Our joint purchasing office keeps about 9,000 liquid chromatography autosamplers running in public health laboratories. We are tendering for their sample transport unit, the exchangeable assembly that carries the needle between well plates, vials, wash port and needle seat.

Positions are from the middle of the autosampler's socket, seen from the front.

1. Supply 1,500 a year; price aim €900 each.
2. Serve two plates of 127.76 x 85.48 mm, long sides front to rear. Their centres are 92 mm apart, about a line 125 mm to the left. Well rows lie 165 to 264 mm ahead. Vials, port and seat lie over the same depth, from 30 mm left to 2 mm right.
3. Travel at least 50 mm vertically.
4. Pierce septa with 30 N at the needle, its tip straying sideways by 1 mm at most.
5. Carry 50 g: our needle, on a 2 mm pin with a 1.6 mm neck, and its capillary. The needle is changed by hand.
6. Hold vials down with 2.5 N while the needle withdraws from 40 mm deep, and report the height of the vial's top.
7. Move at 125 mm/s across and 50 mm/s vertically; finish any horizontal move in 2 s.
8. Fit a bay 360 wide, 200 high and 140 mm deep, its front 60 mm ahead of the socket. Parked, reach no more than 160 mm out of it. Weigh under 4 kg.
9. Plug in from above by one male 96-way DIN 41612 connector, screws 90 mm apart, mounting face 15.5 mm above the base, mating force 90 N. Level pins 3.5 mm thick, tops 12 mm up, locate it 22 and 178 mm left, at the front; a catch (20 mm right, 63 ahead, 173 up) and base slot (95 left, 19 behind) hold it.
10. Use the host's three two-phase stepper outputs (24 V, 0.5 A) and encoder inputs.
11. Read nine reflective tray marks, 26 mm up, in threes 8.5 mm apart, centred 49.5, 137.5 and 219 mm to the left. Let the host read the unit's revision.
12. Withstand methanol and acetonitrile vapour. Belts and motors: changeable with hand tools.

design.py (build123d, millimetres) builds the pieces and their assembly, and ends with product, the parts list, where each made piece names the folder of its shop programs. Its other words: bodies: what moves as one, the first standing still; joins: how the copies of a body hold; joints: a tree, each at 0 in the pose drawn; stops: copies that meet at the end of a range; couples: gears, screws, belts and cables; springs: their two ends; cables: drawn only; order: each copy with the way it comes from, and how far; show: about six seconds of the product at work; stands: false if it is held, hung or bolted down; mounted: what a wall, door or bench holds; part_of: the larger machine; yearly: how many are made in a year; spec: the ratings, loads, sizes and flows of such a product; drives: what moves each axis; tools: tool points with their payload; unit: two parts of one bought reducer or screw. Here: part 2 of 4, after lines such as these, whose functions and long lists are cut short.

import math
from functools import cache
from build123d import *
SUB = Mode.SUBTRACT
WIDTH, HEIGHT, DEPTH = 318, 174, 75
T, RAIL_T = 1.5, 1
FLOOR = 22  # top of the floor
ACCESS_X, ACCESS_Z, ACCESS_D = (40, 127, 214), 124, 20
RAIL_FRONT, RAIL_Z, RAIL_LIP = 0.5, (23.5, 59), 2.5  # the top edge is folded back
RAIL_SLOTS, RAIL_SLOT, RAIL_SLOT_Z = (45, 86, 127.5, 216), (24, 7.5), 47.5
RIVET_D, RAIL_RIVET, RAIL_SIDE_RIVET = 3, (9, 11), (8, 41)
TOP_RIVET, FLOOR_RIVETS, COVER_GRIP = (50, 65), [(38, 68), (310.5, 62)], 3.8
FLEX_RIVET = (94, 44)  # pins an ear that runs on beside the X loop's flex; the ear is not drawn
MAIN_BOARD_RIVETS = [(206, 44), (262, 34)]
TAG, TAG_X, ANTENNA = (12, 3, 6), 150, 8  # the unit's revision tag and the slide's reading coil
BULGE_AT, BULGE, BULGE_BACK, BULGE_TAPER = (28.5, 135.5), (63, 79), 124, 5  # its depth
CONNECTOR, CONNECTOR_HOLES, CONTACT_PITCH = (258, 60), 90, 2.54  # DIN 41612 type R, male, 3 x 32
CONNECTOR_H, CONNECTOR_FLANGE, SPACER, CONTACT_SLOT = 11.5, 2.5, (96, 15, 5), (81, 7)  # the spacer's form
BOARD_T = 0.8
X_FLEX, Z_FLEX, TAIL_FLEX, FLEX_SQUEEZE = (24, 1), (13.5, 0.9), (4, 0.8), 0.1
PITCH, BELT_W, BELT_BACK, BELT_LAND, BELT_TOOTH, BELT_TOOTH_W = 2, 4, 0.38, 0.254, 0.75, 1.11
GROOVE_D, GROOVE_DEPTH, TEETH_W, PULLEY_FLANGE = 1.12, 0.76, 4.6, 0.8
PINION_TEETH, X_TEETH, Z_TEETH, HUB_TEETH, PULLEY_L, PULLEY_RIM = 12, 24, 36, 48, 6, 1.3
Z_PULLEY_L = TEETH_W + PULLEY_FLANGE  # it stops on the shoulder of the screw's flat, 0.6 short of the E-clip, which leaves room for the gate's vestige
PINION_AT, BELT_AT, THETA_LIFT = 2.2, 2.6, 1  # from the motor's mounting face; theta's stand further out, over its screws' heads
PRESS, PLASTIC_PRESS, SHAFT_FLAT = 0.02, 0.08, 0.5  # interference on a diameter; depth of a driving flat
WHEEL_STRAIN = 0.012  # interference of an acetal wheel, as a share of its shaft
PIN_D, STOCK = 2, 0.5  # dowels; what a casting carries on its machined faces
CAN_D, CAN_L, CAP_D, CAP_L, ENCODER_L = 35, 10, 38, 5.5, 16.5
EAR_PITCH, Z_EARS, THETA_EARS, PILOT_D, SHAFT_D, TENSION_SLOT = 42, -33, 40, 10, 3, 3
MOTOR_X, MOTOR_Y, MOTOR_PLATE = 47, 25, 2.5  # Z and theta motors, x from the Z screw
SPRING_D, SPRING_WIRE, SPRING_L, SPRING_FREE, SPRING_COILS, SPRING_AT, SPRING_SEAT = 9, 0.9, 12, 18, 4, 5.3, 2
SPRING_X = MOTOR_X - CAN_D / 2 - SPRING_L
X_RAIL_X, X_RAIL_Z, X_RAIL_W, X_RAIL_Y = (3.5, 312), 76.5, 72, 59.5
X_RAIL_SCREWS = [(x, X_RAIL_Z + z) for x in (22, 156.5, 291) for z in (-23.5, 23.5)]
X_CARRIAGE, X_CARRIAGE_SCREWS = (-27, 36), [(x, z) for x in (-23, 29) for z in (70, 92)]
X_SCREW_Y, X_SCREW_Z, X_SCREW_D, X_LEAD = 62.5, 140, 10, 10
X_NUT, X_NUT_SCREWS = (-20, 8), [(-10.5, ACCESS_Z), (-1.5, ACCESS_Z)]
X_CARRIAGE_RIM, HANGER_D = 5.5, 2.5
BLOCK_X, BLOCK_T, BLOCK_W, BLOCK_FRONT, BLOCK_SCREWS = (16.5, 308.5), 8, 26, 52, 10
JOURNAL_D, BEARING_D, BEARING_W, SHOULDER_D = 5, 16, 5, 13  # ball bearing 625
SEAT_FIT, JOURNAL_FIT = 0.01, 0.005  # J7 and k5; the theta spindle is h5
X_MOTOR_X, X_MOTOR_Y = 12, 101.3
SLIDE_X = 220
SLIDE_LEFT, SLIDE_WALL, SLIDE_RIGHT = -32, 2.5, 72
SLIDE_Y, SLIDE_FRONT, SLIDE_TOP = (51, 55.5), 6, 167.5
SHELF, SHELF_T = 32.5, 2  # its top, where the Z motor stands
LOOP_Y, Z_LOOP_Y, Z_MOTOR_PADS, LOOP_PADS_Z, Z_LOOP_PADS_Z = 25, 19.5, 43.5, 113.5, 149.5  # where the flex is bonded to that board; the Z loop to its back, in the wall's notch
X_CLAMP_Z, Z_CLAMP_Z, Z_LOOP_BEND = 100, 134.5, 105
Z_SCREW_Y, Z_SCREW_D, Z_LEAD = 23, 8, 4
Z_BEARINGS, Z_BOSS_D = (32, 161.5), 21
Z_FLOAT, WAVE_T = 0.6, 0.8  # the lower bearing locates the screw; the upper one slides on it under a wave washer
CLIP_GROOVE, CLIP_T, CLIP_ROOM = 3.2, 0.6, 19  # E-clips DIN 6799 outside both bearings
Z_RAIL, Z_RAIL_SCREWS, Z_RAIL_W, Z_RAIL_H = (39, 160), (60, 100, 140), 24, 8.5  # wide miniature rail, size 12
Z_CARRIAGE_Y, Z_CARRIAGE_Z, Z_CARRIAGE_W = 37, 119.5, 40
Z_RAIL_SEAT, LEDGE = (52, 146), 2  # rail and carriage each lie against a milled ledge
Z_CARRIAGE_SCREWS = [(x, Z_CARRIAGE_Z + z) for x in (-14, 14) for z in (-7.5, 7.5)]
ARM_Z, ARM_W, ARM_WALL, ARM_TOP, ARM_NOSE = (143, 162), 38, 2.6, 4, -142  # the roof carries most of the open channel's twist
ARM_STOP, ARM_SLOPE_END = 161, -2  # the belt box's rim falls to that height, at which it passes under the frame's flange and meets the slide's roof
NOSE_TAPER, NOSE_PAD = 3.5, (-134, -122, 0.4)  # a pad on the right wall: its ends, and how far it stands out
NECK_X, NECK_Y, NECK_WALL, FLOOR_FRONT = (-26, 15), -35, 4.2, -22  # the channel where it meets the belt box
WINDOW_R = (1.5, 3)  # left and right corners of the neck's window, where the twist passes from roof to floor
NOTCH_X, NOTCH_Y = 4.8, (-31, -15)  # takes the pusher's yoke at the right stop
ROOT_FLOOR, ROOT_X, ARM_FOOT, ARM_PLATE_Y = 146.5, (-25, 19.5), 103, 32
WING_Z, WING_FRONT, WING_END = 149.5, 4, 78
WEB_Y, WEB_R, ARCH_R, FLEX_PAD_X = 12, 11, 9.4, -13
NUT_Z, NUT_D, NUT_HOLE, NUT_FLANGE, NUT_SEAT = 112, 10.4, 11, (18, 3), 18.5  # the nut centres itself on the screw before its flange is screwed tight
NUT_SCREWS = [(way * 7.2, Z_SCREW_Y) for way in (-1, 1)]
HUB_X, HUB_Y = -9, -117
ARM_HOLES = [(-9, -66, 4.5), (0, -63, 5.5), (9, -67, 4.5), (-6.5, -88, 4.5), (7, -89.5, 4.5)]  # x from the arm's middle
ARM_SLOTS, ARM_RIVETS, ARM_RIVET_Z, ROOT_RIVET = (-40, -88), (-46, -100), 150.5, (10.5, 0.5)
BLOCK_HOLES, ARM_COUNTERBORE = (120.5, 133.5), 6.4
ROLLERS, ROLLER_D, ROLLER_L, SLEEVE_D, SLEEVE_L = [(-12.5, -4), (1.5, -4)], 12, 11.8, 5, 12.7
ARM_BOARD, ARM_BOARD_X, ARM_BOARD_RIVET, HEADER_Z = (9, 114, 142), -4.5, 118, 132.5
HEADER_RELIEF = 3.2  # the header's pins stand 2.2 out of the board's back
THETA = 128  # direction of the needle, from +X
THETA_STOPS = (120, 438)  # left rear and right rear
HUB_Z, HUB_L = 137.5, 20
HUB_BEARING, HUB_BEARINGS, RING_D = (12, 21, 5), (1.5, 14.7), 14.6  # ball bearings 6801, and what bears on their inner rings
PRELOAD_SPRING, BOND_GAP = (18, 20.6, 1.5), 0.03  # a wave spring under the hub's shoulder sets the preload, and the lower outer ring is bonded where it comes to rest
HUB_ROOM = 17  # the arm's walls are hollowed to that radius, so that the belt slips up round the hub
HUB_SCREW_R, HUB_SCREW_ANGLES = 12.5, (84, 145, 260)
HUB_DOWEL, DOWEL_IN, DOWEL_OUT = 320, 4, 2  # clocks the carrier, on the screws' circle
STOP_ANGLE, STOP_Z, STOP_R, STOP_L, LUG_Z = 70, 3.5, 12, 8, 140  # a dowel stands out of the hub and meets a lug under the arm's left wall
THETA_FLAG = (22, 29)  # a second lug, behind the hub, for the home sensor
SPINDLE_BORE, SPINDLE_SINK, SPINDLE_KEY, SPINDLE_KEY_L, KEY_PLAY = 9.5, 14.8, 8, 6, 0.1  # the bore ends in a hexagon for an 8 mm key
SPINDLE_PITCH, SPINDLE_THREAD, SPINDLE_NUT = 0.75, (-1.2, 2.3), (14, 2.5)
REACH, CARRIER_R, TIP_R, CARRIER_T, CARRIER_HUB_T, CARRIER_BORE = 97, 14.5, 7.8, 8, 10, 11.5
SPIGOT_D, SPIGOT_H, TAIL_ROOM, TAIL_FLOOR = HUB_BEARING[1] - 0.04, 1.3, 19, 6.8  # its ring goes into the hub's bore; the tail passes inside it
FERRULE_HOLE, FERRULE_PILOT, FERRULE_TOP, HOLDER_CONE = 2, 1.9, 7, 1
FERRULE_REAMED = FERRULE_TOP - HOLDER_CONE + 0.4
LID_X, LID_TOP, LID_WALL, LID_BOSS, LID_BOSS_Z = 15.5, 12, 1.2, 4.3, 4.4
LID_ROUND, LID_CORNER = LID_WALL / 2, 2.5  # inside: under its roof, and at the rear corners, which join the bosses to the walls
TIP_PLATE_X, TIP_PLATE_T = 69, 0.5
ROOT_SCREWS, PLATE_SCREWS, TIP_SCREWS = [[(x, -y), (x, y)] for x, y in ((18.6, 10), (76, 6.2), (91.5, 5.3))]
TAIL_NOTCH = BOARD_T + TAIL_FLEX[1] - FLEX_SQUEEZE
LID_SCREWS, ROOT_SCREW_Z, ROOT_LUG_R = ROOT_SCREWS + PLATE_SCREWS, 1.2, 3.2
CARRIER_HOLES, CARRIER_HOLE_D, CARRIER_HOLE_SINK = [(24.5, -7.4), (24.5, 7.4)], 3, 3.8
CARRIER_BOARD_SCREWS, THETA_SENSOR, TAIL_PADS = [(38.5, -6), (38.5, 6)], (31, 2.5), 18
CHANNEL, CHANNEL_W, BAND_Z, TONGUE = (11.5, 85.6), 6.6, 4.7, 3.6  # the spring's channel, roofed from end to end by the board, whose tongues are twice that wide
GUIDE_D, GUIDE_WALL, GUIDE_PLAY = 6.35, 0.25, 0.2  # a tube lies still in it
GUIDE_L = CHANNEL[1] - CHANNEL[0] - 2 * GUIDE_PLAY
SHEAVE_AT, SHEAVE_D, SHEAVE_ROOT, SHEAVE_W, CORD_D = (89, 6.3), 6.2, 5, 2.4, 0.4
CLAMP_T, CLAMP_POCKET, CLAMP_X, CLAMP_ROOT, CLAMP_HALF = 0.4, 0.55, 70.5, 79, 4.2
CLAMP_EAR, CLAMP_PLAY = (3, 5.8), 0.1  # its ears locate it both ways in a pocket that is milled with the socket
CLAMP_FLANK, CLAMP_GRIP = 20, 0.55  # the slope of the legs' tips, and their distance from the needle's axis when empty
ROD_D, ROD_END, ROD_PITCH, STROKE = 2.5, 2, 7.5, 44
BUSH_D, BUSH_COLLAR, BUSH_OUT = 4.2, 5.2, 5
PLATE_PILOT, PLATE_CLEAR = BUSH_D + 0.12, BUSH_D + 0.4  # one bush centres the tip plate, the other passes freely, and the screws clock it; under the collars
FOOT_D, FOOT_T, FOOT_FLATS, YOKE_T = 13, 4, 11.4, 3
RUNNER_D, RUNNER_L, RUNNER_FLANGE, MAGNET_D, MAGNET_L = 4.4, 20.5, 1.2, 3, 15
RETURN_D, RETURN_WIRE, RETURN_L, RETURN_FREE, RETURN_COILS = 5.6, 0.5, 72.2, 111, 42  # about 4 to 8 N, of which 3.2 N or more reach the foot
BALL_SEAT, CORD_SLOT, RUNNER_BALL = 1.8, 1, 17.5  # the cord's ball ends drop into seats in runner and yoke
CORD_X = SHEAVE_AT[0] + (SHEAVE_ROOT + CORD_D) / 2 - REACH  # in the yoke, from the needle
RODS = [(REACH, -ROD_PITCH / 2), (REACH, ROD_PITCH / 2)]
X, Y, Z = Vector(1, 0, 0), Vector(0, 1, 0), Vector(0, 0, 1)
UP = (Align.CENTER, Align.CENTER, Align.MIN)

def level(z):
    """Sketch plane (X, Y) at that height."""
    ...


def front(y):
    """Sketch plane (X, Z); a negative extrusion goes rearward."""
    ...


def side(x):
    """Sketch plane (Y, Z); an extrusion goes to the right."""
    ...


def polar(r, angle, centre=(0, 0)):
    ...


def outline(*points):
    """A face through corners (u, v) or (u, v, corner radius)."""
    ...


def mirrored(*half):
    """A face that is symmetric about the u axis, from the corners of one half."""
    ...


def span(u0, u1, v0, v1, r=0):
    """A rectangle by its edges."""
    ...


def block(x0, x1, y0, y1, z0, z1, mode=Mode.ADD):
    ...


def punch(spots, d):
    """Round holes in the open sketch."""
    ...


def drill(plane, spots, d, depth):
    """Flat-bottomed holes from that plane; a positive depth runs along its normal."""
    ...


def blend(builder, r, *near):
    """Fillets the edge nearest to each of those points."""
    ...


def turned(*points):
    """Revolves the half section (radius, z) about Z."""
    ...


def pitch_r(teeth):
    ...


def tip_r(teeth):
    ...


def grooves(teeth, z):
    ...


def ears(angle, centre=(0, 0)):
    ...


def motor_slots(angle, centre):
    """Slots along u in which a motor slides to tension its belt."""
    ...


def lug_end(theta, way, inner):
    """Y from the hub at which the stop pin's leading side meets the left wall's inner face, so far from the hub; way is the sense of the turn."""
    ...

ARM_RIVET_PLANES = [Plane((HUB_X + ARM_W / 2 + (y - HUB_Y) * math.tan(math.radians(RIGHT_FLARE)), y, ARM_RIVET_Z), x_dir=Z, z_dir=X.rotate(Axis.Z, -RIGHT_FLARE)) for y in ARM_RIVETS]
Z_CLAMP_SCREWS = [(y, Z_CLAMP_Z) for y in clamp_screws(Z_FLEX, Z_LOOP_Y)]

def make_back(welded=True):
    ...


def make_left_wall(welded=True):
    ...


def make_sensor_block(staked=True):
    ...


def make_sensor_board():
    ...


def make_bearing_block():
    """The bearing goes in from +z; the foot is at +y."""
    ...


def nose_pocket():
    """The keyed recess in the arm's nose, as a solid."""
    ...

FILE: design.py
def make_arm(machined=True):
    (low, top), (root0, root1), w, rear = ARM_Z, ROOT_X, ARM_WALL, Z_CARRIAGE_Y
    left, right, wing_top, motor, screw = HUB_X - ARM_W / 2, HUB_X + ARM_W / 2, WING_Z + MOTOR_PLATE, (MOTOR_X, MOTOR_Y), [(0, Z_SCREW_Y)]
    (neck0, neck1), (notch0, notch1), ceiling, boss = NECK_X, NOTCH_Y, top - ARM_TOP, HUB_Z + HUB_BEARINGS[1] + HUB_BEARING[2]
    in0, in1, straight = neck0 + NECK_WALL, NOTCH_X - NECK_WALL, (HUB_Y + THETA_FLAG[1] + 2, HUB_Y - 2)
    pocket, (pad0, pad1, proud) = nose_pocket(), NOSE_PAD
    with BuildPart() as channel:  # open below; its walls thicken toward the neck
        with BuildSketch(level(low)):
            add(outline((in0, FLOOR_FRONT, WINDOW_R[0]), (in0, NECK_Y), *[(left + w, y) for y in straight], (left + 3.3 + w, ARM_NOSE + w, 4), (right - 3.3 - w, ARM_NOSE + w, 7), (right - w, HUB_Y),
                        (neck1 - NECK_WALL, NECK_Y - 4.5, 2), (in1, notch0 - 4, 5), (in1, FLOOR_FRONT, WINDOW_R[1])))
        extrude(amount=ceiling - low)
        fillet(channel.edges().group_by(Axis.Z)[-1], 1.2)
    with BuildPart() as belt_box:  # open above
        with BuildSketch(level(ROOT_FLOOR)):
            add(outline((in0, FLOOR_FRONT - 1.5, WINDOW_R[0]), (in1, FLOOR_FRONT - 1.5, WINDOW_R[1]), (in1, notch1 + 2, 4), (root1 - w, -8, 1), (root1 - w, MOTOR_Y - 8), (SPRING_X - 2, MOTOR_Y - 6),
                        (SPRING_X - 2, ARM_PLATE_Y + 1.5, 1), (root0 + w, ARM_PLATE_Y + 1.5, 1), (root0 + w, -2)))
        extrude(amount=top - ROOT_FLOOR)
        fillet(belt_box.edges().group_by(Axis.Z)[0].filter_by(lambda e: e.center().Y > FLOOR_FRONT), 0.8)
    with BuildPart() as arm:
        with BuildSketch(level(low)):  # channel and belt box, with the notch for the pusher
            add(outline((root0, notch1), (neck0, NECK_Y), *[(left, y) for y in straight], (left + NOSE_TAPER, ARM_NOSE, 6), (right - NOSE_TAPER, ARM_NOSE, 9), (right, HUB_Y), (neck1, NECK_Y, 0.8),
                        (NOTCH_X, notch0, 2.5), (NOTCH_X, notch1, 4), (root1, -10, 1.5), (root1, rear), (root0, rear)))
        extrude(amount=top - low)
        with BuildSketch(level(ROOT_FLOOR)):
            add(outline(*[(right - NOSE_TAPER * (HUB_Y - y) / (HUB_Y - ARM_NOSE) + out, y) for y, out in ((pad0, -1), (pad0, proud), (pad1, proud), (pad1, -1))]))
        extrude(amount=top - ROOT_FLOOR)
        add([channel.part, belt_box.part], mode=SUB)
        block(root0 + w, root1, WING_FRONT + MOTOR_PLATE, rear, wing_top, top, SUB)
        block(-21, FLEX_PAD_X, 10, 30, low, ROOT_FLOOR, SUB)  # window for the Z flex
        for x, y, d in ARM_HOLES:  # cored, and wider below
            with Locations((HUB_X + x, y, ceiling)):
                Cone(d / 2 + 0.8, d / 2, ARM_TOP, align=UP, mode=SUB)
        with BuildSketch(level(ceiling)):
            with Locations(*[(HUB_X, y) for y in ARM_SLOTS]):
                SlotOverall(4.5, 2.8, rotation=90)
        extrude(amount=ARM_TOP, mode=SUB)
        add(pocket, mode=SUB)
        with Locations((HUB_X, HUB_Y, boss)):
            Cylinder(RING_D / 2, top - boss, align=UP)
        for y0, y1 in ((lug_end(THETA_STOPS[0], -1, HUB_ROOM), lug_end(THETA_STOPS[1], 1, ARM_W / 2 - w)), THETA_FLAG):
            block(left, left + w, HUB_Y + y0, HUB_Y + y1, LUG_Z, low)
        drill(level(LUG_Z), [(HUB_X, HUB_Y)], 2 * HUB_ROOM, boss - STOCK - LUG_Z)
        with BuildSketch(level(WING_Z)):  # wing for the theta motor
            add(outline((root1, WING_FRONT), (WING_END, WING_FRONT), (WING_END, 44, 4), (58, 44, 3), (53, rear), (root1, rear)))
            add(motor_slots(THETA_EARS, motor), mode=SUB)
        extrude(amount=MOTOR_PLATE)
        with BuildSketch(level(wing_top)), Locations(*ears(THETA_EARS, motor)):
            SlotOverall(6.4 + TENSION_SLOT, 6.4)
        extrude(amount=-0.8, mode=SUB)
        block(root1, WING_END, WING_FRONT, WING_FRONT + MOTOR_PLATE, ROOT_FLOOR, top)
        block(WING_END - MOTOR_PLATE, WING_END, WING_FRONT, 20, WING_Z, top)
        with BuildSketch(side(neck0)):
            add(outline((FLOOR_FRONT, top), (ARM_SLOPE_END, ARM_STOP), (rear, ARM_STOP), (rear, top)))
        extrude(amount=WING_END - neck0, mode=SUB)
        block(-19, 26, ARM_PLATE_Y, rear, ARM_FOOT, low)  # plate for the guide's carriage
        block(root1, 26, ARM_PLATE_Y, rear, low, WING_Z)
        block(Z_CARRIAGE_W / 2, 26, rear, rear + LEDGE, ARM_FOOT, WING_Z)
        block(18, 26, 25, ARM_PLATE_Y, ARM_FOOT, NUT_Z + 4)
        with BuildSketch(level(NUT_Z)):  # web round the lead nut
            add(outline((-WEB_R, WEB_Y), (WEB_R, WEB_Y, WEB_R), (WEB_R, ARM_PLATE_Y), (-WEB_R, ARM_PLATE_Y)))
        extrude(amount=low - NUT_Z)
        with BuildSketch(level(ARM_FOOT)):  # arch under it
            add(outline((-WEB_R, WEB_Y, WEB_R), (WEB_R, WEB_Y, WEB_R), (WEB_R, ARM_PLATE_Y), (-WEB_R, ARM_PLATE_Y)))
        extrude(amount=NUT_Z - ARM_FOOT)
        with BuildSketch(level(ARM_FOOT)):
            add(outline((-ARCH_R, Z_SCREW_Y - ARCH_R, ARCH_R), (ARCH_R, Z_SCREW_Y - ARCH_R, ARCH_R), (ARCH_R, Z_SCREW_Y + ARCH_R, 3), (-ARCH_R, Z_SCREW_Y + ARCH_R, 3)))
        extrude(amount=NUT_Z - STOCK - ARM_FOOT, mode=SUB)
        block(ARM_BOARD_X - 2.5, ARM_BOARD_X + 2.5, WEB_Y, WEB_Y + HEADER_RELIEF, HEADER_Z - 7, HEADER_Z + 7, SUB)
        block(-WEB_R, -9.3, WING_FRONT, WEB_Y, NUT_Z + 2, low)  # fence for the Z flex
        block(FLEX_PAD_X, -WEB_R, WING_FRONT + 3, ARM_PLATE_Y, Z_CLAMP_Z - 3, low)  # pad for its clamp
        with BuildSketch(level(NUT_Z + 4)):  # three-hole block
            add(outline((9.5, WING_FRONT, 1), (root1, WING_FRONT, 1), (root1, ARM_PLATE_Y), (9.5, ARM_PLATE_Y)))
        extrude(amount=low - NUT_Z - 4)
        with BuildSketch(level(ARM_FOOT)):  # horn
            add(outline((21, rear), (26, rear), (26, 39.5), (33, 44, 8), (42, 45), (42, 43), (47, 43), (47, 49.5), (42, 49.5), (42, 48), (32, 47.3, 10), (21, 42)))
        extrude(amount=7)
        drill(level(ROOT_FLOOR), screw, NUT_HOLE - 1, ARM_FOOT - ROOT_FLOOR)
        drill(front(WING_FRONT), [(Z_CARRIAGE_SCREWS[-1][0], z) for z in BLOCK_HOLES], 4, -8)
        drill(side(SPRING_X), [(MOTOR_Y, WING_Z - SPRING_AT)], SPRING_D + 0.3, SPRING_SEAT)
        wall, end = WING_FRONT + MOTOR_PLATE, WING_END - MOTOR_PLATE
        blend(arm, 1, (MOTOR_X, wall, wing_top), (end, 15, wing_top), (end, wall, top - 4))
        for at in ((-WEB_R, ARM_PLATE_Y, NUT_Z + 8), (9.5, WEB_Y + 5.5, HEADER_Z)):
            blend(arm, 0.8, at)
        if machined:
            drill(level(NUT_Z), screw, NUT_SEAT, -STOCK)
            drill(level(NUT_Z), screw, NUT_HOLE, ROOT_FLOOR - NUT_Z)
            drill(level(NUT_Z), NUT_SCREWS, 2, 3.8)
            drill(level(NUT_Z), NUT_SCREWS, 1.6, 4.8)
            with Locations((HUB_X, HUB_Y, top)):
                CounterSinkHole(HUB_BEARING[0] / 2, SPINDLE_SINK / 2, 8, 90)
            drill(level(ROOT_FLOOR), [ROOT_RIVET], RIVET_D, low - ROOT_FLOOR)
            drill(side(FLEX_PAD_X), Z_CLAMP_SCREWS, 2, 4)
            drill(side(FLEX_PAD_X), Z_CLAMP_SCREWS[1:], 1.6, 5)
            drill(level(ROOT_FLOOR), ROLLERS, 3, low - ROOT_FLOOR)
            drill(front(rear), Z_CARRIAGE_SCREWS, 3.4, rear - ARM_PLATE_Y)
            drill(front(ARM_PLATE_Y), Z_CARRIAGE_SCREWS[-1:], ARM_COUNTERBORE, ARM_PLATE_Y - WING_FRONT)
            drill(front(WEB_Y), [(ARM_BOARD_X, ARM_BOARD_RIVET)], RIVET_D, -4.2)
            with Locations(Plane((ARM_BOARD_X, WEB_Y + 4.2, ARM_BOARD_RIVET), z_dir=Y)):
                Cone(RIVET_D / 2, 0, 0.9, align=UP, mode=SUB)
            for plane in ARM_RIVET_PLANES:
                drill(plane, [(0, 0)], RIVET_D, -NECK_WALL - 0.3)
    return arm.part


# ---------------------------------------------------------------- pulleys and theta joint
def d_bore(shaft, length):
    """A bore with a flat toward +x and round corners, tight on that shaft."""
    with BuildPart() as bore:
        with BuildSketch() as section:
            Circle(round(shaft * (1 - WHEEL_STRAIN), 2) / 2)
            add(span(shaft / 2 - SHAFT_FLAT, shaft, -shaft, shaft), mode=SUB)
            fillet(section.vertices().group_by(Axis.X)[-1], 0.2)
        extrude(amount=length)
    return bore.part


def make_pinion():
    r, flange, length = tip_r(PINION_TEETH), 4.8, TEETH_W + PULLEY_FLANGE
    bore, slots = d_bore(SHAFT_D, length), grooves(PINION_TEETH, 0)
    with BuildPart() as pinion:
        turned((0, 0), (r, 0), (r, TEETH_W), (flange, TEETH_W), (flange, length), (0, length))
        extrude(slots, TEETH_W, mode=SUB)
        add(bore, mode=SUB)
    return pinion.part


def screw_pulley(teeth, length):
    r, hub, web, back = tip_r(teeth), 4, 3.8, TEETH_W + PULLEY_FLANGE
    rim, flange, bore, slots = r - 2, r + PULLEY_RIM, d_bore(JOURNAL_D, length), grooves(teeth, 0)
    with BuildPart() as pulley:
        turned((0, 0), (hub - 0.2, 0), (hub - 0.1, web), (rim - 0.1, web), (rim, 0), (r, 0), (r, TEETH_W), (flange, TEETH_W), (flange, back), *[(hub, back), (hub, length)] * (length > back), (0, length))
        extrude(slots, TEETH_W, mode=SUB)
        add(bore, mode=SUB)
    return pulley.part


def make_screw_pulley():
    return screw_pulley(X_TEETH, PULLEY_L)


def make_z_pulley():
    return screw_pulley(Z_TEETH, Z_PULLEY_L)


def make_hub(drilled=True):
    r, seat, (lower, upper) = tip_r(HUB_TEETH), (HUB_BEARING[1] - SEAT_FIT) / 2, HUB_BEARINGS
    slip, shoulder, waist = (HUB_BEARING[1] + BOND_GAP) / 2, lower + HUB_BEARING[2] + PRELOAD_SPRING[2], HUB_BEARING[1] / 2 - 1.25
    holes, slots = [polar(HUB_SCREW_R, a) for a in HUB_SCREW_ANGLES], grooves(HUB_TEETH, HUB_L - TEETH_W)
    with BuildPart() as hub:
        turned((slip + 0.3, 0), (r - 0.4, 0), (r, 0.4), (r, HUB_L), (seat + 0.3, HUB_L), (seat, HUB_L - 0.3), (seat, upper), (waist, upper), (waist, shoulder), (slip, shoulder), (slip, 0.3))
        extrude(slots, TEETH_W, mode=SUB)
        if drilled:
            drill(level(0), holes, 2.5, 5.5)
            drill(level(0), holes, 2.05, 7)
            drill(level(0), [polar(HUB_SCREW_R, HUB_DOWEL)], PIN_D - PRESS, DOWEL_IN + 0.5)
            drill(Plane((*polar(STOP_R, STOP_ANGLE), STOP_Z), z_dir=(*polar(1, STOP_ANGLE), 0)), [(0, 0)], PIN_D - PRESS, r)
    return hub.part


def make_spindle(broached=True):
    # A hollow countersunk bolt; z = 0 at the hub's underside. A key holds it from above while its nut is set to 8 N m, with thread-locker. That draws
    # both inner rings and their spacer against the arm's boss with 3.6 kN, and the seat stays shut to 11 N m
    r, bore, head, end, top = (HUB_BEARING[0] - JOURNAL_FIT) / 2, SPINDLE_BORE / 2, SPINDLE_SINK / 2 - 0.2, SPINDLE_THREAD[0], ARM_Z[1] - HUB_Z
    sink, pilot, step = top - SPINDLE_SINK / 2 + r, SPINDLE_KEY / 2, end + SPINDLE_KEY_L
    with BuildPart() as spindle:
        turned((pilot, end), (r - 0.4, end), (r, end + 0.4), (r, sink), (head, sink + head - r), (head, top), (bore + 0.5, top), (bore, top - 0.5), (bore, step + 0.6 * (bore - pilot)), (pilot, step))
        if broached:
            with BuildSketch(level(end)):
                RegularPolygon(pilot + KEY_PLAY / 2, 6, major_radius=False)
            extrude(amount=top - end, mode=SUB)
    return spindle.part


def make_bearing_spacer():
    # Sets the inner rings apart; the wave spring takes up its scatter and the hub's
    r, bore, length = RING_D / 2, HUB_BEARING[0] / 2 + 0.05, HUB_BEARINGS[1] - HUB_BEARINGS[0] - HUB_BEARING[2]
    with BuildPart() as spacer:
        turned((bore, 0), (r, 0), (r, length - 0.2), (r - 0.2, length), (bore + 0.3, length), (bore, length - 0.3))
    return spacer.part


def make_roller():
    r, bore = ROLLER_D / 2, SLEEVE_D / 2 + 0.05
    with BuildPart() as roller:
        turned((bore, 0), (r - 0.4, 0), (r, 0.4), (r, ROLLER_L - 1.2), (r + 0.7, ROLLER_L - 1.2), (r + 0.7, ROLLER_L), (bore, ROLLER_L))
    return roller.part


def make_roller_sleeve():
    r = SLEEVE_D / 2
    with BuildPart() as sleeve:
        turned((1.6, 0), (r - 0.2, 0), (r, 0.2), (r, SLEEVE_L - 0.6), (r + 1, SLEEVE_L - 0.6), (r + 1, SLEEVE_L), (1.6, SLEEVE_L))
    return sleeve.part


def coil(d, wire, length):
    with BuildPart() as spring:
        turned((d / 2 - wire, 0), (d / 2, 0), (d / 2, length), (d / 2 - wire, length))
    return spring.part


def make_tension_spring():
    return coil(SPRING_D, SPRING_WIRE, SPRING_L)


def make_return_spring():
    return coil(RETURN_D, RETURN_WIRE, RETURN_L)


def make_spring_guide():
    return ring(GUIDE_D - 2 * GUIDE_WALL, GUIDE_D, GUIDE_L)


# ---------------------------------------------------------------- carrier and pusher
def carrier_plan(inset=0.0, start=None):
    """The carrier's tapering outline, less inset, from x = start on."""
    r0, r1, tip = CARRIER_R - inset, TIP_R - inset, REACH - 1
    lean = math.degrees(math.acos((r0 - r1) / tip))
    (a, b), (c, d) = polar(r0, lean), polar(r1, lean, (tip, 0))
    if start:
        a, b = start, b + (d - b) * (start - a) / (c - a)
    root = Edge.make_line((a, b), (a, -b)) if start else Edge.make_three_point_arc((a, b), (-r0, 0), (a, -b))
    return Face(Wire([root, Edge.make_line((a, -b), (c, -d)), Edge.make_three_point_arc((c, -d), (tip + r1, 0), (c, d)), Edge.make_line((c, d), (a, b))]))


def clamp_pocket():
    """Outline of the pocket in which the needle clamp's legs can open; at its nose it runs out into the bushes' holes."""
    rear, fore, ear, wall = CLAMP_X - CLAMP_PLAY, CLAMP_X + CLAMP_EAR[0] + CLAMP_PLAY, CLAMP_EAR[1] + CLAMP_PLAY, CLAMP_HALF + CLAMP_PLAY
    return mirrored((rear, ear, 1.3), (fore, ear, 1.3), (fore, wall), (CLAMP_ROOT + 1, wall, 2), (REACH + 0.6, 2.2, 1.3))


def make_carrier(machined=True):
    half, slot, top = CHANNEL_W / 2, SHEAVE_W / 2 + 0.2, CARRIER_HUB_T + SPIGOT_H
    with BuildPart() as carrier:
        extrude(carrier_plan(), CARRIER_T)
        Cylinder(CARRIER_R, top, align=UP)
        with Locations(*[(x, y + math.copysign(1, y)) for x, y in ROOT_SCREWS]):  # lugs round the lid's rear screws
            Cylinder(ROOT_LUG_R, CARRIER_T, align=UP)
        drill(level(0), [(0, 0)], CARRIER_BORE, top)
        block(-CARRIER_R, 0, -3, 3, CARRIER_T, top, SUB)  # ways for the flex tail
        block(0, CARRIER_R, -TONGUE - 0.3, TONGUE + 0.3, CARRIER_T, top, SUB)
        with BuildSketch(side(CHANNEL[0])):
            add(outline((-half, BAND_Z - GUIDE_D / 2, half), (half, BAND_Z - GUIDE_D / 2, half), (half, CARRIER_T), (-half, CARRIER_T)))
        extrude(amount=CHANNEL[1] - CHANNEL[0], mode=SUB)
        block(CHANNEL[1], SHEAVE_AT[0] + SHEAVE_D / 2 + 0.6, -slot, slot, 0, CARRIER_T, SUB)
        with BuildSketch():  # through holes and windows
            with Locations(*CARRIER_HOLES):
                Circle(CARRIER_HOLE_D / 2)
            add([outline((62.5, way * 4.4), (68.5, way * 4.4), (68.5, way * 5.4), (62.5, way * 7.2)) for way in (-1, 1)])
        extrude(amount=CARRIER_T, mode=SUB)
        with BuildSketch():  # rebates along the underside's edges
            add(carrier_plan(-1))
            add(carrier_plan(1.3), mode=SUB)
            add([span(23, 47, -20, 20), span(53, TIP_PLATE_X - 1, -20, 20)], mode=Mode.INTERSECT)
        extrude(amount=0.8, mode=SUB)
        for spots, d in (([(11.5, 0), (52.5, -7.6)], 2.4), ([(51.5, -3.4), (51.5, 3.4), (55.5, 5), (60, -5)], 1.6)):
            drill(level(0), spots, d, 0.5)
        with BuildSketch():  # screw heads lie in notches of the rim
            for angle in HUB_SCREW_ANGLES:
                with Locations(polar(HUB_SCREW_R + 2, angle)):
                    SlotOverall(9.2, 5.2, rotation=angle)
        extrude(amount=2.5, mode=SUB)
        with BuildSketch(), Locations(*[(x, y + math.copysign(2, y)) for x, y in ROOT_SCREWS]):
            SlotOverall(8.8, 4.8, rotation=90)
        extrude(amount=ROOT_SCREW_Z, mode=SUB)
        if machined:
            spigot = SPIGOT_D / 2
            revolve(Plane.XZ * outline((spigot, CARRIER_HUB_T), (CARRIER_R + 1, CARRIER_HUB_T), (CARRIER_R + 1, top), (spigot - 0.3, top), (spigot, top - 0.3)), Axis.Z, mode=SUB)
            drill(level(top), [(0, 0)], TAIL_ROOM, TAIL_FLOOR - top)
            drill(level(0), [polar(HUB_SCREW_R, a) for a in HUB_SCREW_ANGLES], 2.7, CARRIER_HUB_T)
            drill(level(CARRIER_HUB_T), [polar(HUB_SCREW_R, HUB_DOWEL)], PIN_D + 0.03, -DOWEL_OUT - 0.5)
            with Locations(level(0).location * Rot(180, 0, 0)):
                CounterSinkHole(CARRIER_BORE / 2, CARRIER_BORE / 2 + 0.6, 1, 90)
            with Locations(*[Pos(*at) * Rot(180, 0, 0) for at in CARRIER_HOLES]):
                CounterSinkHole(CARRIER_HOLE_D / 2, CARRIER_HOLE_SINK / 2, 1, 90)
            for spots, d in ((LID_SCREWS, 2.4), (CARRIER_BOARD_SCREWS, 2), (TIP_SCREWS, 1.6), (RODS, BUSH_D)):
                drill(level(0), spots, d, CARRIER_T)
            drill(level(0), [(REACH, 0)], FERRULE_PILOT, FERRULE_TOP)
            drill(level(0), [(REACH, 0)], FERRULE_HOLE, FERRULE_REAMED)
            extrude(clamp_pocket(), CLAMP_POCKET, dir=Z, mode=SUB)
            drill(level(LID_BOSS_Z), LID_SCREWS, LID_BOSS + 0.3, CARRIER_T - LID_BOSS_Z)
            drill(front(CARRIER_R), [SHEAVE_AT], PIN_D - PRESS, 2 * CARRIER_R)
    return carrier.part

def make_carrier_lid():
    """z = 0 where it lies on the carrier."""
    height = LID_TOP - CARRIER_T
    with BuildPart() as hollow:
        loft([carrier_plan(LID_WALL, LID_X + LID_WALL), level(height - LID_WALL) * carrier_plan(LID_WALL + 0.2, LID_X + LID_WALL + 0.2)])
        blend(hollow, LID_CORNER, *[(LID_X, way * CARRIER_R, (height - LID_WALL) / 2) for way in (-1, 1)])
        fillet(hollow.faces().sort_by(Axis.Z)[-1].edges(), LID_ROUND)
    with BuildPart() as lid:
        loft([carrier_plan(0, LID_X), level(height) * carrier_plan(0.25, LID_X + 0.25)])
        chamfer(lid.faces().sort_by(Axis.Z)[-1].edges(), 0.6)
        add(hollow.part, mode=SUB)
        with BuildSketch(level(LID_BOSS_Z - CARRIER_T)), Locations(*LID_SCREWS):  # bosses that go down into the carrier
            Circle(LID_BOSS / 2)
        extrude(amount=LID_TOP - LID_WALL - LID_BOSS_Z, taper=-0.5)
        with BuildSketch(level(LID_BOSS_Z - CARRIER_T)), Locations(*LID_SCREWS):
            Circle(0.9)
        extrude(amount=LID_TOP - 0.8 - LID_BOSS_Z, taper=0.3, mode=SUB)
        block(LID_X - 1, LID_X + 2, -TONGUE - 0.3, TONGUE + 0.3, 0, TAIL_NOTCH, SUB)  # squeezes the tail onto the board, between the two rear screws
        block(CHANNEL[1] - 4, CHANNEL[1] - 3, -TONGUE, TONGUE, BOARD_T, height - LID_WALL)  # holds the board's tongue down on the channel
        with BuildSketch(level(height)):
            with Locations(*RODS):
                Circle(BUSH_D / 2 + 0.25)
            with Locations((REACH + CORD_X, 0)):
                Circle(BALL_SEAT / 2 + 0.1)
            with Locations(THETA_SENSOR):
                Rectangle(4.2, 3.6)
        extrude(amount=-LID_WALL, mode=SUB)
    return lid.part


def make_tip_plate():
    with BuildPart() as plate:
        with BuildSketch():
            add(carrier_plan(0.2, TIP_PLATE_X))
            add([mirrored((83, 3.3, 1), (88, 2.4), (94.3, 1.2, 0.6)), span(TIP_PLATE_X - 1, CLAMP_X - 0.2, -2.5, 2.5, 0.5)], mode=SUB)
            for way in (-1, 1):
                with Locations((85, way * 4.2)):
                    SlotOverall(10, 0.7, rotation=-way * 10, mode=SUB)
            punch(TIP_SCREWS, 1.8)
            punch(PLATE_SCREWS, 2.4)
            punch(RODS[:1], PLATE_PILOT)
            punch(RODS[1:], PLATE_CLEAR)
            punch([(REACH, 0)], FERRULE_HOLE + 0.15)
        extrude(amount=TIP_PLATE_T)
    return plate.part


def make_needle_clamp():
    # Drawn empty. The needle's holder spreads the legs 0.5 each, of the 0.64 that the bushes leave, and they snap into its neck, still bent 0.28: they pinch it,
    # press it against the socket's front and carry its shoulder on the tip plate. Spreading them through the window lets it go. Its form
    slope, ear, wide = math.radians(CLAMP_FLANK), CLAMP_X + CLAMP_EAR[0], CLAMP_EAR[1]
    toe, heel = [(REACH - back, (CLAMP_GRIP - back * math.sin(slope)) / math.cos(slope)) for back in (0.05, 0.8)]
    with BuildPart() as clamp:
        with BuildSketch():
            add(mirrored((CLAMP_X, wide, 1.3), (ear, wide, 1.3), (ear, CLAMP_HALF), (CLAMP_ROOT, CLAMP_HALF), (toe[0], toe[1] + CLAMP_T), toe, heel,
                         (CLAMP_ROOT, CLAMP_HALF - 1.2, 0.2), (CLAMP_ROOT, CLAMP_HALF - 1.75, 0.2), (REACH - 5, 0.35)))
        extrude(amount=CLAMP_T)
    return clamp.part


def make_pusher_bush():
    # The collar takes the foot's blow; the top stays under the lid's, so that the yoke never drives it out. Pressing closes the bore to 2.6
    r, collar, bore, top = (BUSH_D + PLASTIC_PRESS) / 2, BUSH_COLLAR / 2, (ROD_D + 0.17) / 2, LID_TOP - 0.5
    with BuildPart() as bush:
        turned((bore, -BUSH_OUT), (collar - 0.5, -BUSH_OUT), (collar, 0.5 - BUSH_OUT), (collar, -TIP_PLATE_T), (r, -TIP_PLATE_T), (r, top - 0.3), (r - 0.3, top), (bore, top))
    return bush.part


ROD_L = FOOT_T - 0.5 + STROKE + BUSH_OUT + LID_TOP + YOKE_T


def make_pusher_rod():
    # Foot and yoke are pressed on to its shoulders
    r, end, low, high = ROD_D / 2, ROD_END / 2, FOOT_T - 0.5, ROD_L - YOKE_T
    with BuildPart() as rod:
        turned((0, 0), (end - 0.3, 0), (end, 0.3), (end, low), (r, low), (r, high), (end, high), (end, ROD_L - 0.3), (end - 0.3, ROD_L), (0, ROD_L))
    return rod.part


def make_pusher_foot():
    r = FOOT_D / 2
    with BuildPart() as foot:
        turned((4.3, 0), (r - 0.4, 0), (r, 0.4), (r, FOOT_T), (1.9, FOOT_T), (1.9, 2.4))
        Box(FOOT_FLATS, 2 * FOOT_D, 3 * FOOT_T, mode=Mode.INTERSECT)
        drill(level(0), [(0, y) for _, y in RODS], ROD_END - PRESS, FOOT_T)
    return foot.part


def make_yoke(seated=True):
    end, tail = ROD_PITCH / 2 + 2, CORD_X - 2
    with BuildPart() as yoke:
        with BuildSketch():
            add(mirrored((2, end, 2), (-2, end, 2), (-2, 2, 1), (tail, 2, 0.8), (tail, CORD_SLOT / 2), (CORD_X + CORD_SLOT / 2, CORD_SLOT / 2, 0.4)))
            punch([(0, y) for _, y in RODS], ROD_END - PRESS)
        extrude(amount=YOKE_T)
        if seated:
            drill(level(YOKE_T), [(CORD_X, 0)], BALL_SEAT, -BALL_SEAT)
            with Locations(Plane((CORD_X, 0, YOKE_T - BALL_SEAT), z_dir=-Z)):
                Cone(BALL_SEAT / 2, 0, 0.3 * BALL_SEAT, align=UP, mode=SUB)
    return yoke.part


def make_runner(slotted=True):
    # The spring's seat and mandrel. It carries the encoder's magnet; the cord's ball end drops into its nose from +x
    r, flange, pocket = RUNNER_D / 2, RETURN_D / 2, (MAGNET_D - 0.07) / 2
    with BuildPart() as runner:
        turned((pocket, 0), (flange, 0), (flange, RUNNER_FLANGE), (r, RUNNER_FLANGE), (r, RUNNER_L - 0.8), (r - 0.8, RUNNER_L), (0, RUNNER_L), (0, MAGNET_L), (pocket, MAGNET_L))
        if slotted:
            drill(side(r), [(0, RUNNER_BALL)], BALL_SEAT, -r - BALL_SEAT / 2)
            block(-CORD_SLOT / 2, r, -CORD_SLOT / 2, CORD_SLOT / 2, RUNNER_BALL, RUNNER_L, SUB)
    return runner.part


def make_cord_sheave():
    r, root, bore, half = SHEAVE_D / 2, SHEAVE_ROOT / 2, PIN_D / 2 + 0.05, SHEAVE_W / 2
    with BuildPart() as sheave:
        turned((bore, -half), (r, -half), (r, -0.35), (root, -0.35), (root, 0.35), (r, 0.35), (r, half), (bore, half))
    return sheave.part


# ---------------------------------------------------------------- bought parts
def ring(bore, outside, width):
    with BuildPart() as part:
        turned((bore / 2, 0), (outside / 2, 0), (outside / 2, width), (bore / 2, width))
    return part.part


def wave_washer(bore, outside, height):
    # Drawn flat at its fitted height
    with BuildPart() as washer:
        add(ring(bore, outside, height))
        block(0, outside, -0.4, 0.4, 0, height, SUB)
    return washer.part


def hub_race(inner):
    # The balls are drawn as a bead on the inner ring
    bore, outside, w = HUB_BEARING[0] / 2, HUB_BEARING[1] / 2, HUB_BEARING[2]
    with BuildPart() as race:
        if inner:
            turned((bore, 0), (7.4, 0), (7.4, 1.6), (9.6, 1.6), (9.6, w - 1.6), (7.4, w - 1.6), (7.4, w), (bore, w))
        else:
            turned((9.2, 0), (outside, 0), (outside, w), (9.2, w), (9.2, w - 1.57), (9.65, w - 1.57), (9.65, 1.57), (9.2, 1.57))
    return race.part


def screw(d, length, head, high, kind):
    """A cap, button, pan or tapping screw; the head bears on z = 0."""
    r, tip = d / 2, 0.8 * d if kind == "tapping" else 0.12 * d
    crown = {"cap": [(head / 2, high - 0.1 * d), (head / 2 - 0.1 * d, high)], "button": [(head / 2, 0.15 * high), (0.42 * head, 0.55 * high), (0.22 * head, high)]}
    with BuildPart() as part:
        turned((0, -length), (0.2 if kind == "tapping" else r - tip, -length), (r, tip - length), (r, 0), (head / 2, 0),
               *crown.get(kind, [(head / 2, 0.45 * high), (0.42 * head, 0.8 * high), (0.3 * head, high)]), (0, high))
        with BuildSketch(level(high)):
            if kind in crown:
                RegularPolygon((0.4 if kind == "cap" else 0.33) * d, 6, major_radius=False)
            else:
                Rectangle(0.55 * head, 0.13 * head)
                Rectangle(0.13 * head, 0.55 * head)
        extrude(amount=-0.55 * high, mode=SUB)
    return part.part


def hexagon_nut(d, flats, height):
    with BuildPart() as nut:
        with BuildSketch():
            RegularPolygon(flats / 2, 6, major_radius=False)
            Circle(d / 2, mode=SUB)
        extrude(amount=height)
    return nut.part


def e_clip():
    with BuildPart() as clip:
        with BuildSketch():
            Circle(3.5)
            Circle(CLIP_GROOVE / 2, mode=SUB)
            add([span(0, 4, -1.35, 1.35), span(-0.9, 0.3, -2.4, 2.4)], mode=SUB)
        extrude(amount=CLIP_T)
    return clip.part


def ring_groove(bottom, z, width):
    """Round a shaft on the Z axis."""
    revolve(Plane.XZ * span(bottom / 2, bottom, z, z + width), Axis.Z, mode=SUB)


def clinch_nut():
    with BuildPart() as nut:
        turned((2.5, -0.9), (3.2, -0.9), (3.2, 0), (4.35, 0), (4.35, 2), (2.5, 2))
    return nut.part


def pin(d, length):
    with BuildPart() as part:
        turned((0, 0), (d / 2 - 0.2, 0), (d / 2, 0.2), (d / 2, length - 0.2), (d / 2 - 0.2, length), (0, length))
    return part.part


def rivet(grip=None):
    """A plastic snap rivet with a split shank for that grip; without one, a push rivet that spreads in its hole."""
    r, head = RIVET_D / 2, [(3.2, 0), (3.2, 0.5), (2.2, 1.3), (0, 1.6)]
    with BuildPart() as part:
        if grip:
            turned((0, -grip - 1.6), (r - 0.4, -grip - 1.6), (r + 0.35, -grip - 0.3), (r + 0.35, -grip), (r - 0.05, -grip), (r - 0.05, 0), *head)
            block(-0.6, 0.6, -r - 1, r + 1, -grip - 2, 0, SUB)
        else:
            turned((0, -5), (r - 0.5, -5), (r + 0.05, -4.5), (r + 0.05, 0), *head)
    return part.part


def connector_housing():
    """Its mounting face is z = 0; it opens downward."""
    holes = [(way * CONNECTOR_HOLES / 2, 0) for way in (-1, 1)]
    with BuildPart() as housing:
        block(-47.5, 47.5, -5.5, 5.5, -CONNECTOR_FLANGE, 0)
        block(-43.7, 43.7, -5.5, 5.5, -CONNECTOR_H, 0)
        block(-43.7, 43.7, -5.9, 0, -CONNECTOR_FLANGE, 0)
        with BuildSketch(level(-CONNECTOR_H)):  # the shroud, with its two polarising corners
            add([span(-42.5, 42.5, -2.4, 4.4), span(-41, 41, -4.4, 0), span(-44, -42.1, -6, -3.5), span(42.1, 44, -6, -3.5)])
        extrude(amount=CONNECTOR_H - 4, mode=SUB)
        drill(level(0), holes, 2.7, -CONNECTOR_H)
        drill(level(-CONNECTOR_FLANGE), holes, 5.2, -CONNECTOR_H)
        with BuildSketch(), GridLocations(CONTACT_PITCH, CONTACT_PITCH, 32, 3):
            Rectangle(0.6, 0.6)
        extrude(amount=-CONNECTOR_H, mode=SUB)
    return housing.part


def connector_contacts():
    with BuildPart() as contacts:
        with BuildSketch(level(-9)), GridLocations(CONTACT_PITCH, CONTACT_PITCH, 32, 3):
            Rectangle(0.6, 0.6)
        extrude(amount=18)
    return contacts.part


def potted(length, width, height):
    with BuildPart() as part:
        Box(length, width, height)
        chamfer(part.edges(), 0.4)
    return part.part


def x_rail():
    # A guide maker's section, cut and drilled to order; the carriage and its polymer liners are one solid
    z, half, rear = X_RAIL_Z, X_RAIL_W / 2, DEPTH - T
    with BuildPart() as rail:
        with BuildSketch(side(X_RAIL_X[0])):
            add([span(X_RAIL_Y, X_RAIL_Y + 7.5, z - half, z + half, 0.5), span(X_RAIL_Y + 7, rear, z - half + 5, z + half - 5)])
            add([span(X_RAIL_Y + 4, rear, z - 16.5, z + 16.5), span(X_RAIL_Y, X_RAIL_Y + 1, z - 14, z + 14)], mode=SUB)
        extrude(amount=X_RAIL_X[1] - X_RAIL_X[0])
        drill(front(X_RAIL_Y), X_RAIL_SCREWS, 5.5, -15)
        drill(front(X_RAIL_Y), X_RAIL_SCREWS, 10, -5.5)
    return rail.part


def x_carriage():
    z, half = X_RAIL_Z, X_RAIL_W / 2
    with BuildPart() as carriage:
        with BuildSketch(side(X_CARRIAGE[0])):
            add(span(SLIDE_Y[1], X_RAIL_Y + 11.5, z - half - X_CARRIAGE_RIM, z + half + X_CARRIAGE_RIM, 1))
            add([span(X_RAIL_Y - 0.03, X_RAIL_Y + 7.53, z - half - 0.03, z + half + 0.03), span(X_RAIL_Y, DEPTH, z - half + 4.5, z + half - 4.5)], mode=SUB)
        extrude(amount=X_CARRIAGE[1] - X_CARRIAGE[0])
        drill(front(SLIDE_Y[1]), X_CARRIAGE_SCREWS, 3, -5)
    return carriage.part


def z_rail():
    top, half = SLIDE_Y[0] - Z_RAIL_H, Z_RAIL_W / 2
    with BuildPart() as rail:
        with BuildSketch(level(Z_RAIL[0])):
            add(span(-half, half, top, SLIDE_Y[0], 0.4))
            add([span(way * half - 1, way * half + 1, top + 2, top + 4) for way in (-1, 1)], mode=SUB)
        extrude(amount=Z_RAIL[1] - Z_RAIL[0])
        drill(front(top), [(0, z) for z in Z_RAIL_SCREWS], 4.5, -Z_RAIL_H)
        drill(front(top), [(0, z) for z in Z_RAIL_SCREWS], 8, -4.5)
    return rail.part


def z_carriage():
    top, half = SLIDE_Y[0] - Z_RAIL_H, Z_RAIL_W / 2
    with BuildPart() as carriage:
        with BuildSketch(level(Z_CARRIAGE_Z - 23)):
            add(span(-Z_CARRIAGE_W / 2, Z_CARRIAGE_W / 2, Z_CARRIAGE_Y, SLIDE_Y[0] - 3.4, 0.5))
            add(span(-half - 0.03, half + 0.03, top - 0.03, SLIDE_Y[0]), mode=SUB)
            add([span(way * half - 0.97, way * half + 0.97, top + 2.03, top + 3.97) for way in (-1, 1)])
        extrude(amount=46)
        drill(front(Z_CARRIAGE_Y), Z_CARRIAGE_SCREWS, 3, -3.6)
    return carriage.part


def lead_screw(d, flat, start, thread0, thread1, end, clipped=False):
    # The multi-start thread is drawn as ridges at its 2 mm pitch
    r, j, far = d / 2, (JOURNAL_D + JOURNAL_FIT) / 2, (JOURNAL_D - JOURNAL_FIT if clipped else JOURNAL_D + JOURNAL_FIT) / 2
    first = thread0 + 2 + (thread1 - thread0) % 2 / 2
    ridges = [p for k in range(int((thread1 - thread0 - 4) // 2)) for p in ((r, first + 2 * k + 0.4), (r - 1, first + 2 * k + 1.2), (r, first + 2 * k + 2))]
    with BuildPart() as spindle:
        turned((0, start), (j - 0.3, start), (j, start + 0.3), (j, thread0), (4, thread0), *[(r, thread0 + 1)] * (r > 4), *ridges, *[(r, thread1 - 1)] * (r > 4), (4, thread1), (far, thread1),
               (far, end - 0.3), (far - 0.3, end), (0, end))
        block(JOURNAL_D / 2 - SHAFT_FLAT, d, -d, d, start, start + flat, SUB)
        for z in (1.5, 3.5):  # barbs for the pulley
            ring_groove(JOURNAL_D - 0.4, start + z, 0.8)
        if clipped:
            for z in (thread0 - BEARING_W - CLIP_T - 0.05, thread1 + Z_FLOAT + BEARING_W + WAVE_T):
                ring_groove(CLIP_GROOVE, z, CLIP_T + 0.05)
            with BuildSketch(level(end)):
                RegularPolygon(2, 6, major_radius=False)
            extrude(amount=1)
    return spindle.part


def x_nut():
    with BuildPart() as nut:
        with BuildSketch(side(X_NUT[0])):
            add([span(SLIDE_Y[1], X_SCREW_Y + 8.5, X_SCREW_Z - 9, X_SCREW_Z + 9, 1), span(SLIDE_Y[1], SLIDE_Y[1] + 4, ACCESS_Z - 3, X_SCREW_Z - 7)])
            punch([(X_SCREW_Y, X_SCREW_Z)], X_SCREW_D + 0.1)
        extrude(amount=X_NUT[1] - X_NUT[0])
        drill(front(SLIDE_Y[1]), X_NUT_SCREWS, 3.4, -4)
    return nut.part


def z_nut():
    bore, r, thick = Z_SCREW_D / 2 + 0.05, NUT_FLANGE[0] / 2, NUT_FLANGE[1]
    with BuildPart() as nut:
        turned((bore, -thick), (r, -thick), (r, 0), (NUT_D / 2, 0), (NUT_D / 2, 11), (bore, 11))
        Box(20, 12, 30, mode=Mode.INTERSECT)
        drill(level(0), [(x, 0) for x, _ in NUT_SCREWS], 2.4, -thick)
    return nut.part


def motor_can():
    """The mounting face is z = 0; the shaft points up."""
    with BuildPart() as can:
        with BuildSketch():
            Circle(CAN_D / 2)
            add(outline((EAR_PITCH / 2 + 6, 0, 4), (0, 20, 12), (-EAR_PITCH / 2 - 6, 0, 4), (0, -20, 12)))
        extrude(amount=-0.8)
        turned((0, -CAN_L), (CAN_D / 2, -CAN_L), (CAN_D / 2, 0), (PILOT_D / 2, 0), (PILOT_D / 2, 1.5), (0, 1.5))
        with BuildSketch(), Locations(*ears(0)):
            Circle(2.4)
        extrude(amount=-2.5)
        drill(level(0), ears(0), 3, -2.5)
        drill(level(1.5), [(0, 0)], SHAFT_D + 0.06, -CAN_L)
    return can.part


def motor_shaft():
    with BuildPart() as shaft:
        end = PINION_AT + TEETH_W + PULLEY_FLANGE
        turned((0, 1.55 - CAN_L), (SHAFT_D / 2, 1.55 - CAN_L), (SHAFT_D / 2, end - 0.3), (SHAFT_D / 2 - 0.3, end), (0, end))
        block(SHAFT_D / 2 - SHAFT_FLAT, SHAFT_D, -SHAFT_D, SHAFT_D, PINION_AT, end, SUB)
        for z in (1.2, 3):  # barbs for the pinion
            ring_groove(SHAFT_D - 0.3, PINION_AT + z, 0.7)
    return shaft.part


ENCODER_END = -CAN_L - CAP_L - ENCODER_L
PLUG_Z = (-CAN_L - CAP_L / 2, ENCODER_END + 8)  # motor's, encoder's
PLUG_X, PLUG_L, PLUG_W, PLUG_T = 22, 11, 12.6, 3.6


def motor_encoder():
    """The motor's black rear cap and socket, with the encoder, 18.3 high, let into it."""
    with BuildPart() as encoder:
        with BuildSketch(level(-CAN_L)):
            Circle(CAP_D / 2)
            add(span(0, 27, -7.5, 7.5))
        extrude(amount=-CAP_L)
        with BuildSketch(level(-CAN_L - CAP_L)):
            add(outline((-15, -15, 15), (26, -15, 1.5), (26, 15, 1.5), (-15, 15, 15)))
        extrude(amount=-ENCODER_L)
        chamfer(encoder.faces().sort_by(Axis.Z)[0].edges(), 0.8)
        with BuildSketch(level(ENCODER_END)):
            Circle(8)
            Circle(7.4, mode=SUB)
            Rectangle(7, 1.2, rotation=40)
            add(span(20, 26, -8, 8))
        extrude(amount=0.8, mode=SUB)
        for width, depth, height in ((9, 2, 3.5), (1.4, 1, 11)):  # T-shaped recesses for the cover's latches
            with BuildSketch(level(ENCODER_END)), PolarLocations(15, 2, 110, 280):
                Rectangle(2 * depth, width)
            extrude(amount=height, mode=SUB)
        for z in PLUG_Z:
            block(PLUG_X, 28, -PLUG_W / 2, PLUG_W / 2, z - PLUG_T / 2, z + PLUG_T / 2, SUB)
    return encoder.part


def plug():
    """A crimp housing for flex, pushed in along -x."""
    with BuildPart() as housing:
        block(0, PLUG_L, -PLUG_W / 2, PLUG_W / 2, -PLUG_T / 2 - PRESS, PLUG_T / 2 + PRESS)
        for k in range(-2, 3):
            block(6.5, 10, k * CONTACT_PITCH - 0.6, k * CONTACT_PITCH + 0.6, PLUG_T / 2 - 0.6, PLUG_T, SUB)
    return housing.part


def header():
    with BuildPart() as socket:
        block(-1, 3.5, -PLUG_W / 2 - 1.5, PLUG_W / 2 + 1.5, -PLUG_T / 2 - 0.7, PLUG_T / 2 + 0.7)
        block(0, 3.5, -PLUG_W / 2, PLUG_W / 2, -PLUG_T / 2, PLUG_T / 2, SUB)
    return socket.part


class Belt:
    """A toothed belt round wheels (x, y, pitch radius) in anticlockwise order; a negative radius presses on its back."""

    def __init__(self, *wheels, tooth_at=180):
        self.runs, self.length, headings = [], 0, []
        for (x0, y0, r0), (x1, y1, r1) in zip(wheels, wheels[1:] + wheels[:1]):
            apart = math.hypot(x1 - x0, y1 - y0)
            headings.append((math.atan2(y1 - y0, x1 - x0) - math.asin((r1 - r0) / apart), math.sqrt(apart ** 2 - (r1 - r0) ** 2)))
        for k, (x, y, r) in enumerate(wheels):
            come, (leave, straight) = headings[k - 1][0], headings[k]
            wrap = (math.copysign(1, r) * (leave - come)) % math.tau * abs(r)
            self.runs.append((self.length, wrap, x, y, r, come))
            self.length += wrap + straight
        self.teeth = round(self.length / PITCH)
        self.pitch = self.length / self.teeth
        self.first = (math.radians(tooth_at + 90) - self.runs[0][5]) % math.tau * wheels[0][2]  # a tooth lies at that angle on the first wheel

    def at(self, s, out):
        """The point s along the pitch line and out toward the belt's back."""
        start, wrap, x, y, r, come = [run for run in self.runs if run[0] <= s % self.length + 1e-9][-1]
        on = s % self.length - start
        heading, past = come + min(on, wrap) / r, max(on - wrap, 0)
        return x + (r + out) * math.sin(heading) + past * math.cos(heading), y - (r + out) * math.cos(heading) + past * math.sin(heading)

    def phase(self, k):
        """The angle at which a groove of wheel k meets a tooth."""
        start, wrap, x, y = self.runs[k][:4]
        u, v = self.at(self.first + round((start + wrap / 2 - self.first) / self.pitch) * self.pitch, 0)
        return math.degrees(math.atan2(v - y, u - x))

    def solid(self):
        flank = [(BELT_TOOTH_W / 2, 0), (0.48, 0.47), (0.15, BELT_TOOTH - 0.02)]
        tooth = [*[(-s, depth) for s, depth in flank], *flank[::-1]]
        inside = [self.at(self.first + k * self.pitch + s, -BELT_LAND - depth) for k in range(self.teeth) for s, depth in tooth]
        back = []
        for run, following in zip(self.runs, self.runs[1:] + self.runs[:1]):
            arc = [self.at(run[0] + run[1] * f, BELT_BACK) for f in (0, 0.5, 1)]
            back += [Edge.make_three_point_arc(*arc), Edge.make_line(arc[2], self.at(following[0], BELT_BACK))]
        with BuildPart() as belt:
            extrude(Face(Wire(back), [Wire.make_polygon(inside)]), BELT_W, dir=Z)
        return belt.part


X_BELT = Belt((X_SCREW_Y, X_SCREW_Z, pitch_r(X_TEETH)), (X_MOTOR_Y, X_SCREW_Z, pitch_r(PINION_TEETH)))
Z_BELT = Belt((0, Z_SCREW_Y, pitch_r(Z_TEETH)), (MOTOR_X, MOTOR_Y, pitch_r(PINION_TEETH)))
THETA_BELT = Belt((HUB_X, HUB_Y, pitch_r(HUB_TEETH)), (*ROLLERS[1], -ROLLER_D / 2 - BELT_BACK), (MOTOR_X, MOTOR_Y, pitch_r(PINION_TEETH)), (*ROLLERS[0], ROLLER_D / 2 + BELT_LAND + BELT_TOOTH),
                  tooth_at=THETA + 150)


# ---------------------------------------------------------------- places
def facing(at, way, turn=0):
    """At that point, with z along way, and turned about it."""
    return Plane(at, x_dir=Y if abs(way.X) > 0.5 else X, z_dir=way).location * Rot(0, 0, turn)


LYING = Location((0, 0, BULGE_BACK), (-90, 0, 0))
SLIDE = LYING * Pos(SLIDE_X, 0, 0)
HUB = SLIDE * Pos(HUB_X, HUB_Y, HUB_Z)
CARRIER = HUB * Pos(0, 0, -CARRIER_HUB_T) * Rot(0, 0, THETA)
X_AXIS = LYING * facing((0, X_SCREW_Y, X_SCREW_Z), X)
Z_AXIS = SLIDE * Pos(0, Z_SCREW_Y, 0)
MOTORS = [LYING * facing((X_MOTOR_X, X_MOTOR_Y, X_SCREW_Z), -X), SLIDE * facing((MOTOR_X, MOTOR_Y, SHELF), -Z), SLIDE * facing((MOTOR_X, MOTOR_Y, WING_Z), Z)]  # X, Z, theta
CAN_TURNS, ENCODER_TURNS, PLATES = (90, -Z_EARS, THETA_EARS), (90, 0, 18), (T, SHELF_T, MOTOR_PLATE - 0.8)
PINION_TURNS = (-X_BELT.phase(1), -Z_BELT.phase(1), THETA_BELT.phase(2))
ENCODERS = [place * Rot(0, 0, turn) for place, turn in zip(MOTORS, ENCODER_TURNS)]
PULLEY_OUT = BELT_AT + BELT_W + 0.5  # from the motor's face to the screw pulley's open end
X_BEARINGS = (BLOCK_X[0] + BLOCK_T / 2 - BEARING_W, BLOCK_X[1] - BLOCK_T / 2)
SCREW_BEARINGS = [X_AXIS * Pos(0, 0, x) for x in X_BEARINGS] + [Z_AXIS * Pos(0, 0, z) for z in Z_BEARINGS]
SPRINGS = [SLIDE * facing((SPRING_X, MOTOR_Y, z), X) for z in (SHELF + SPRING_AT, WING_Z - SPRING_AT)]
HEADER = SLIDE * Plane((ARM_BOARD_X, WEB_Y - BOARD_T - 1, HEADER_Z), x_dir=-Y, z_dir=X).location
COVER_RIVETS = [LYING * facing((*TOP_RIVET, HEIGHT - T + COVER_GRIP), Z), *[LYING * facing((*at, FLOOR - COVER_GRIP), -Z) for at in FLOOR_RIVETS]]
RAIL_RIVETS = [LYING * facing((*RAIL_RIVET, RAIL_Z[0] - 2 * RAIL_T), -Z), LYING * facing((-RAIL_T, *RAIL_SIDE_RIVET), -X)]
PUSH_RIVETS = [SLIDE * facing((ARM_BOARD_X, WEB_Y - BOARD_T, ARM_BOARD_RIVET), -Y), *[SLIDE * plane.location for plane in ARM_RIVET_PLANES], SLIDE * Pos(*ROOT_RIVET, ROOT_FLOOR),
               LYING * Pos(*FLEX_RIVET, FLOOR), *[LYING * Pos(*at, FLOOR + BOARD_T) for at in MAIN_BOARD_RIVETS]]
FLEX_CLAMPS = [(SLIDE * facing((x, y, z), X * way), flex) for x, y, z, way, flex in  # X loop on the slide; Z loop on the slide and on the arm
               ((SLIDE_LEFT - 1, LOOP_Y, X_CLAMP_Z, -1, X_FLEX), (SLIDE_LEFT + SLIDE_WALL, Z_LOOP_Y, Z_CLAMP_Z, 1, Z_FLEX), (FLEX_PAD_X, Z_LOOP_Y, Z_CLAMP_Z, -1, Z_FLEX))]
Z_CLIPS = (Z_BEARINGS[0] - CLIP_T, Z_BEARINGS[1] + BEARING_W + WAVE_T)
SHEAVE = CARRIER * facing((SHEAVE_AT[0], 0, SHEAVE_AT[1]), Y)
SOCKET = LYING * Pos(*CONNECTOR, FLOOR - T - SPACER[2])
COIL = Vector(SLIDE_LEFT + SLIDE_WALL + ANTENNA / 2, SLIDE_FRONT + ANTENNA / 2, RAIL_SLOT_Z)
RUNNER_X = CHANNEL[1] - RETURN_L - RUNNER_FLANGE
FOOT_Z = -BUSH_OUT - STROKE - FOOT_T

if __name__ == "__main__":
    cap3, blue_plug, can, shaft, encoder, pinion = screw(3, 8, 5.5, 3, "cap"), plug(), motor_can(), motor_shaft(), motor_encoder(), make_pinion()
    bearer, sensor_block, sensor_board, clinch = make_bearing_block(), make_sensor_block(), make_sensor_board(), clinch_nut()
    assembly = Compound(children=[
        LYING * make_back(),  # Back-1
        LYING * make_left_wall(),  # Left wall-1
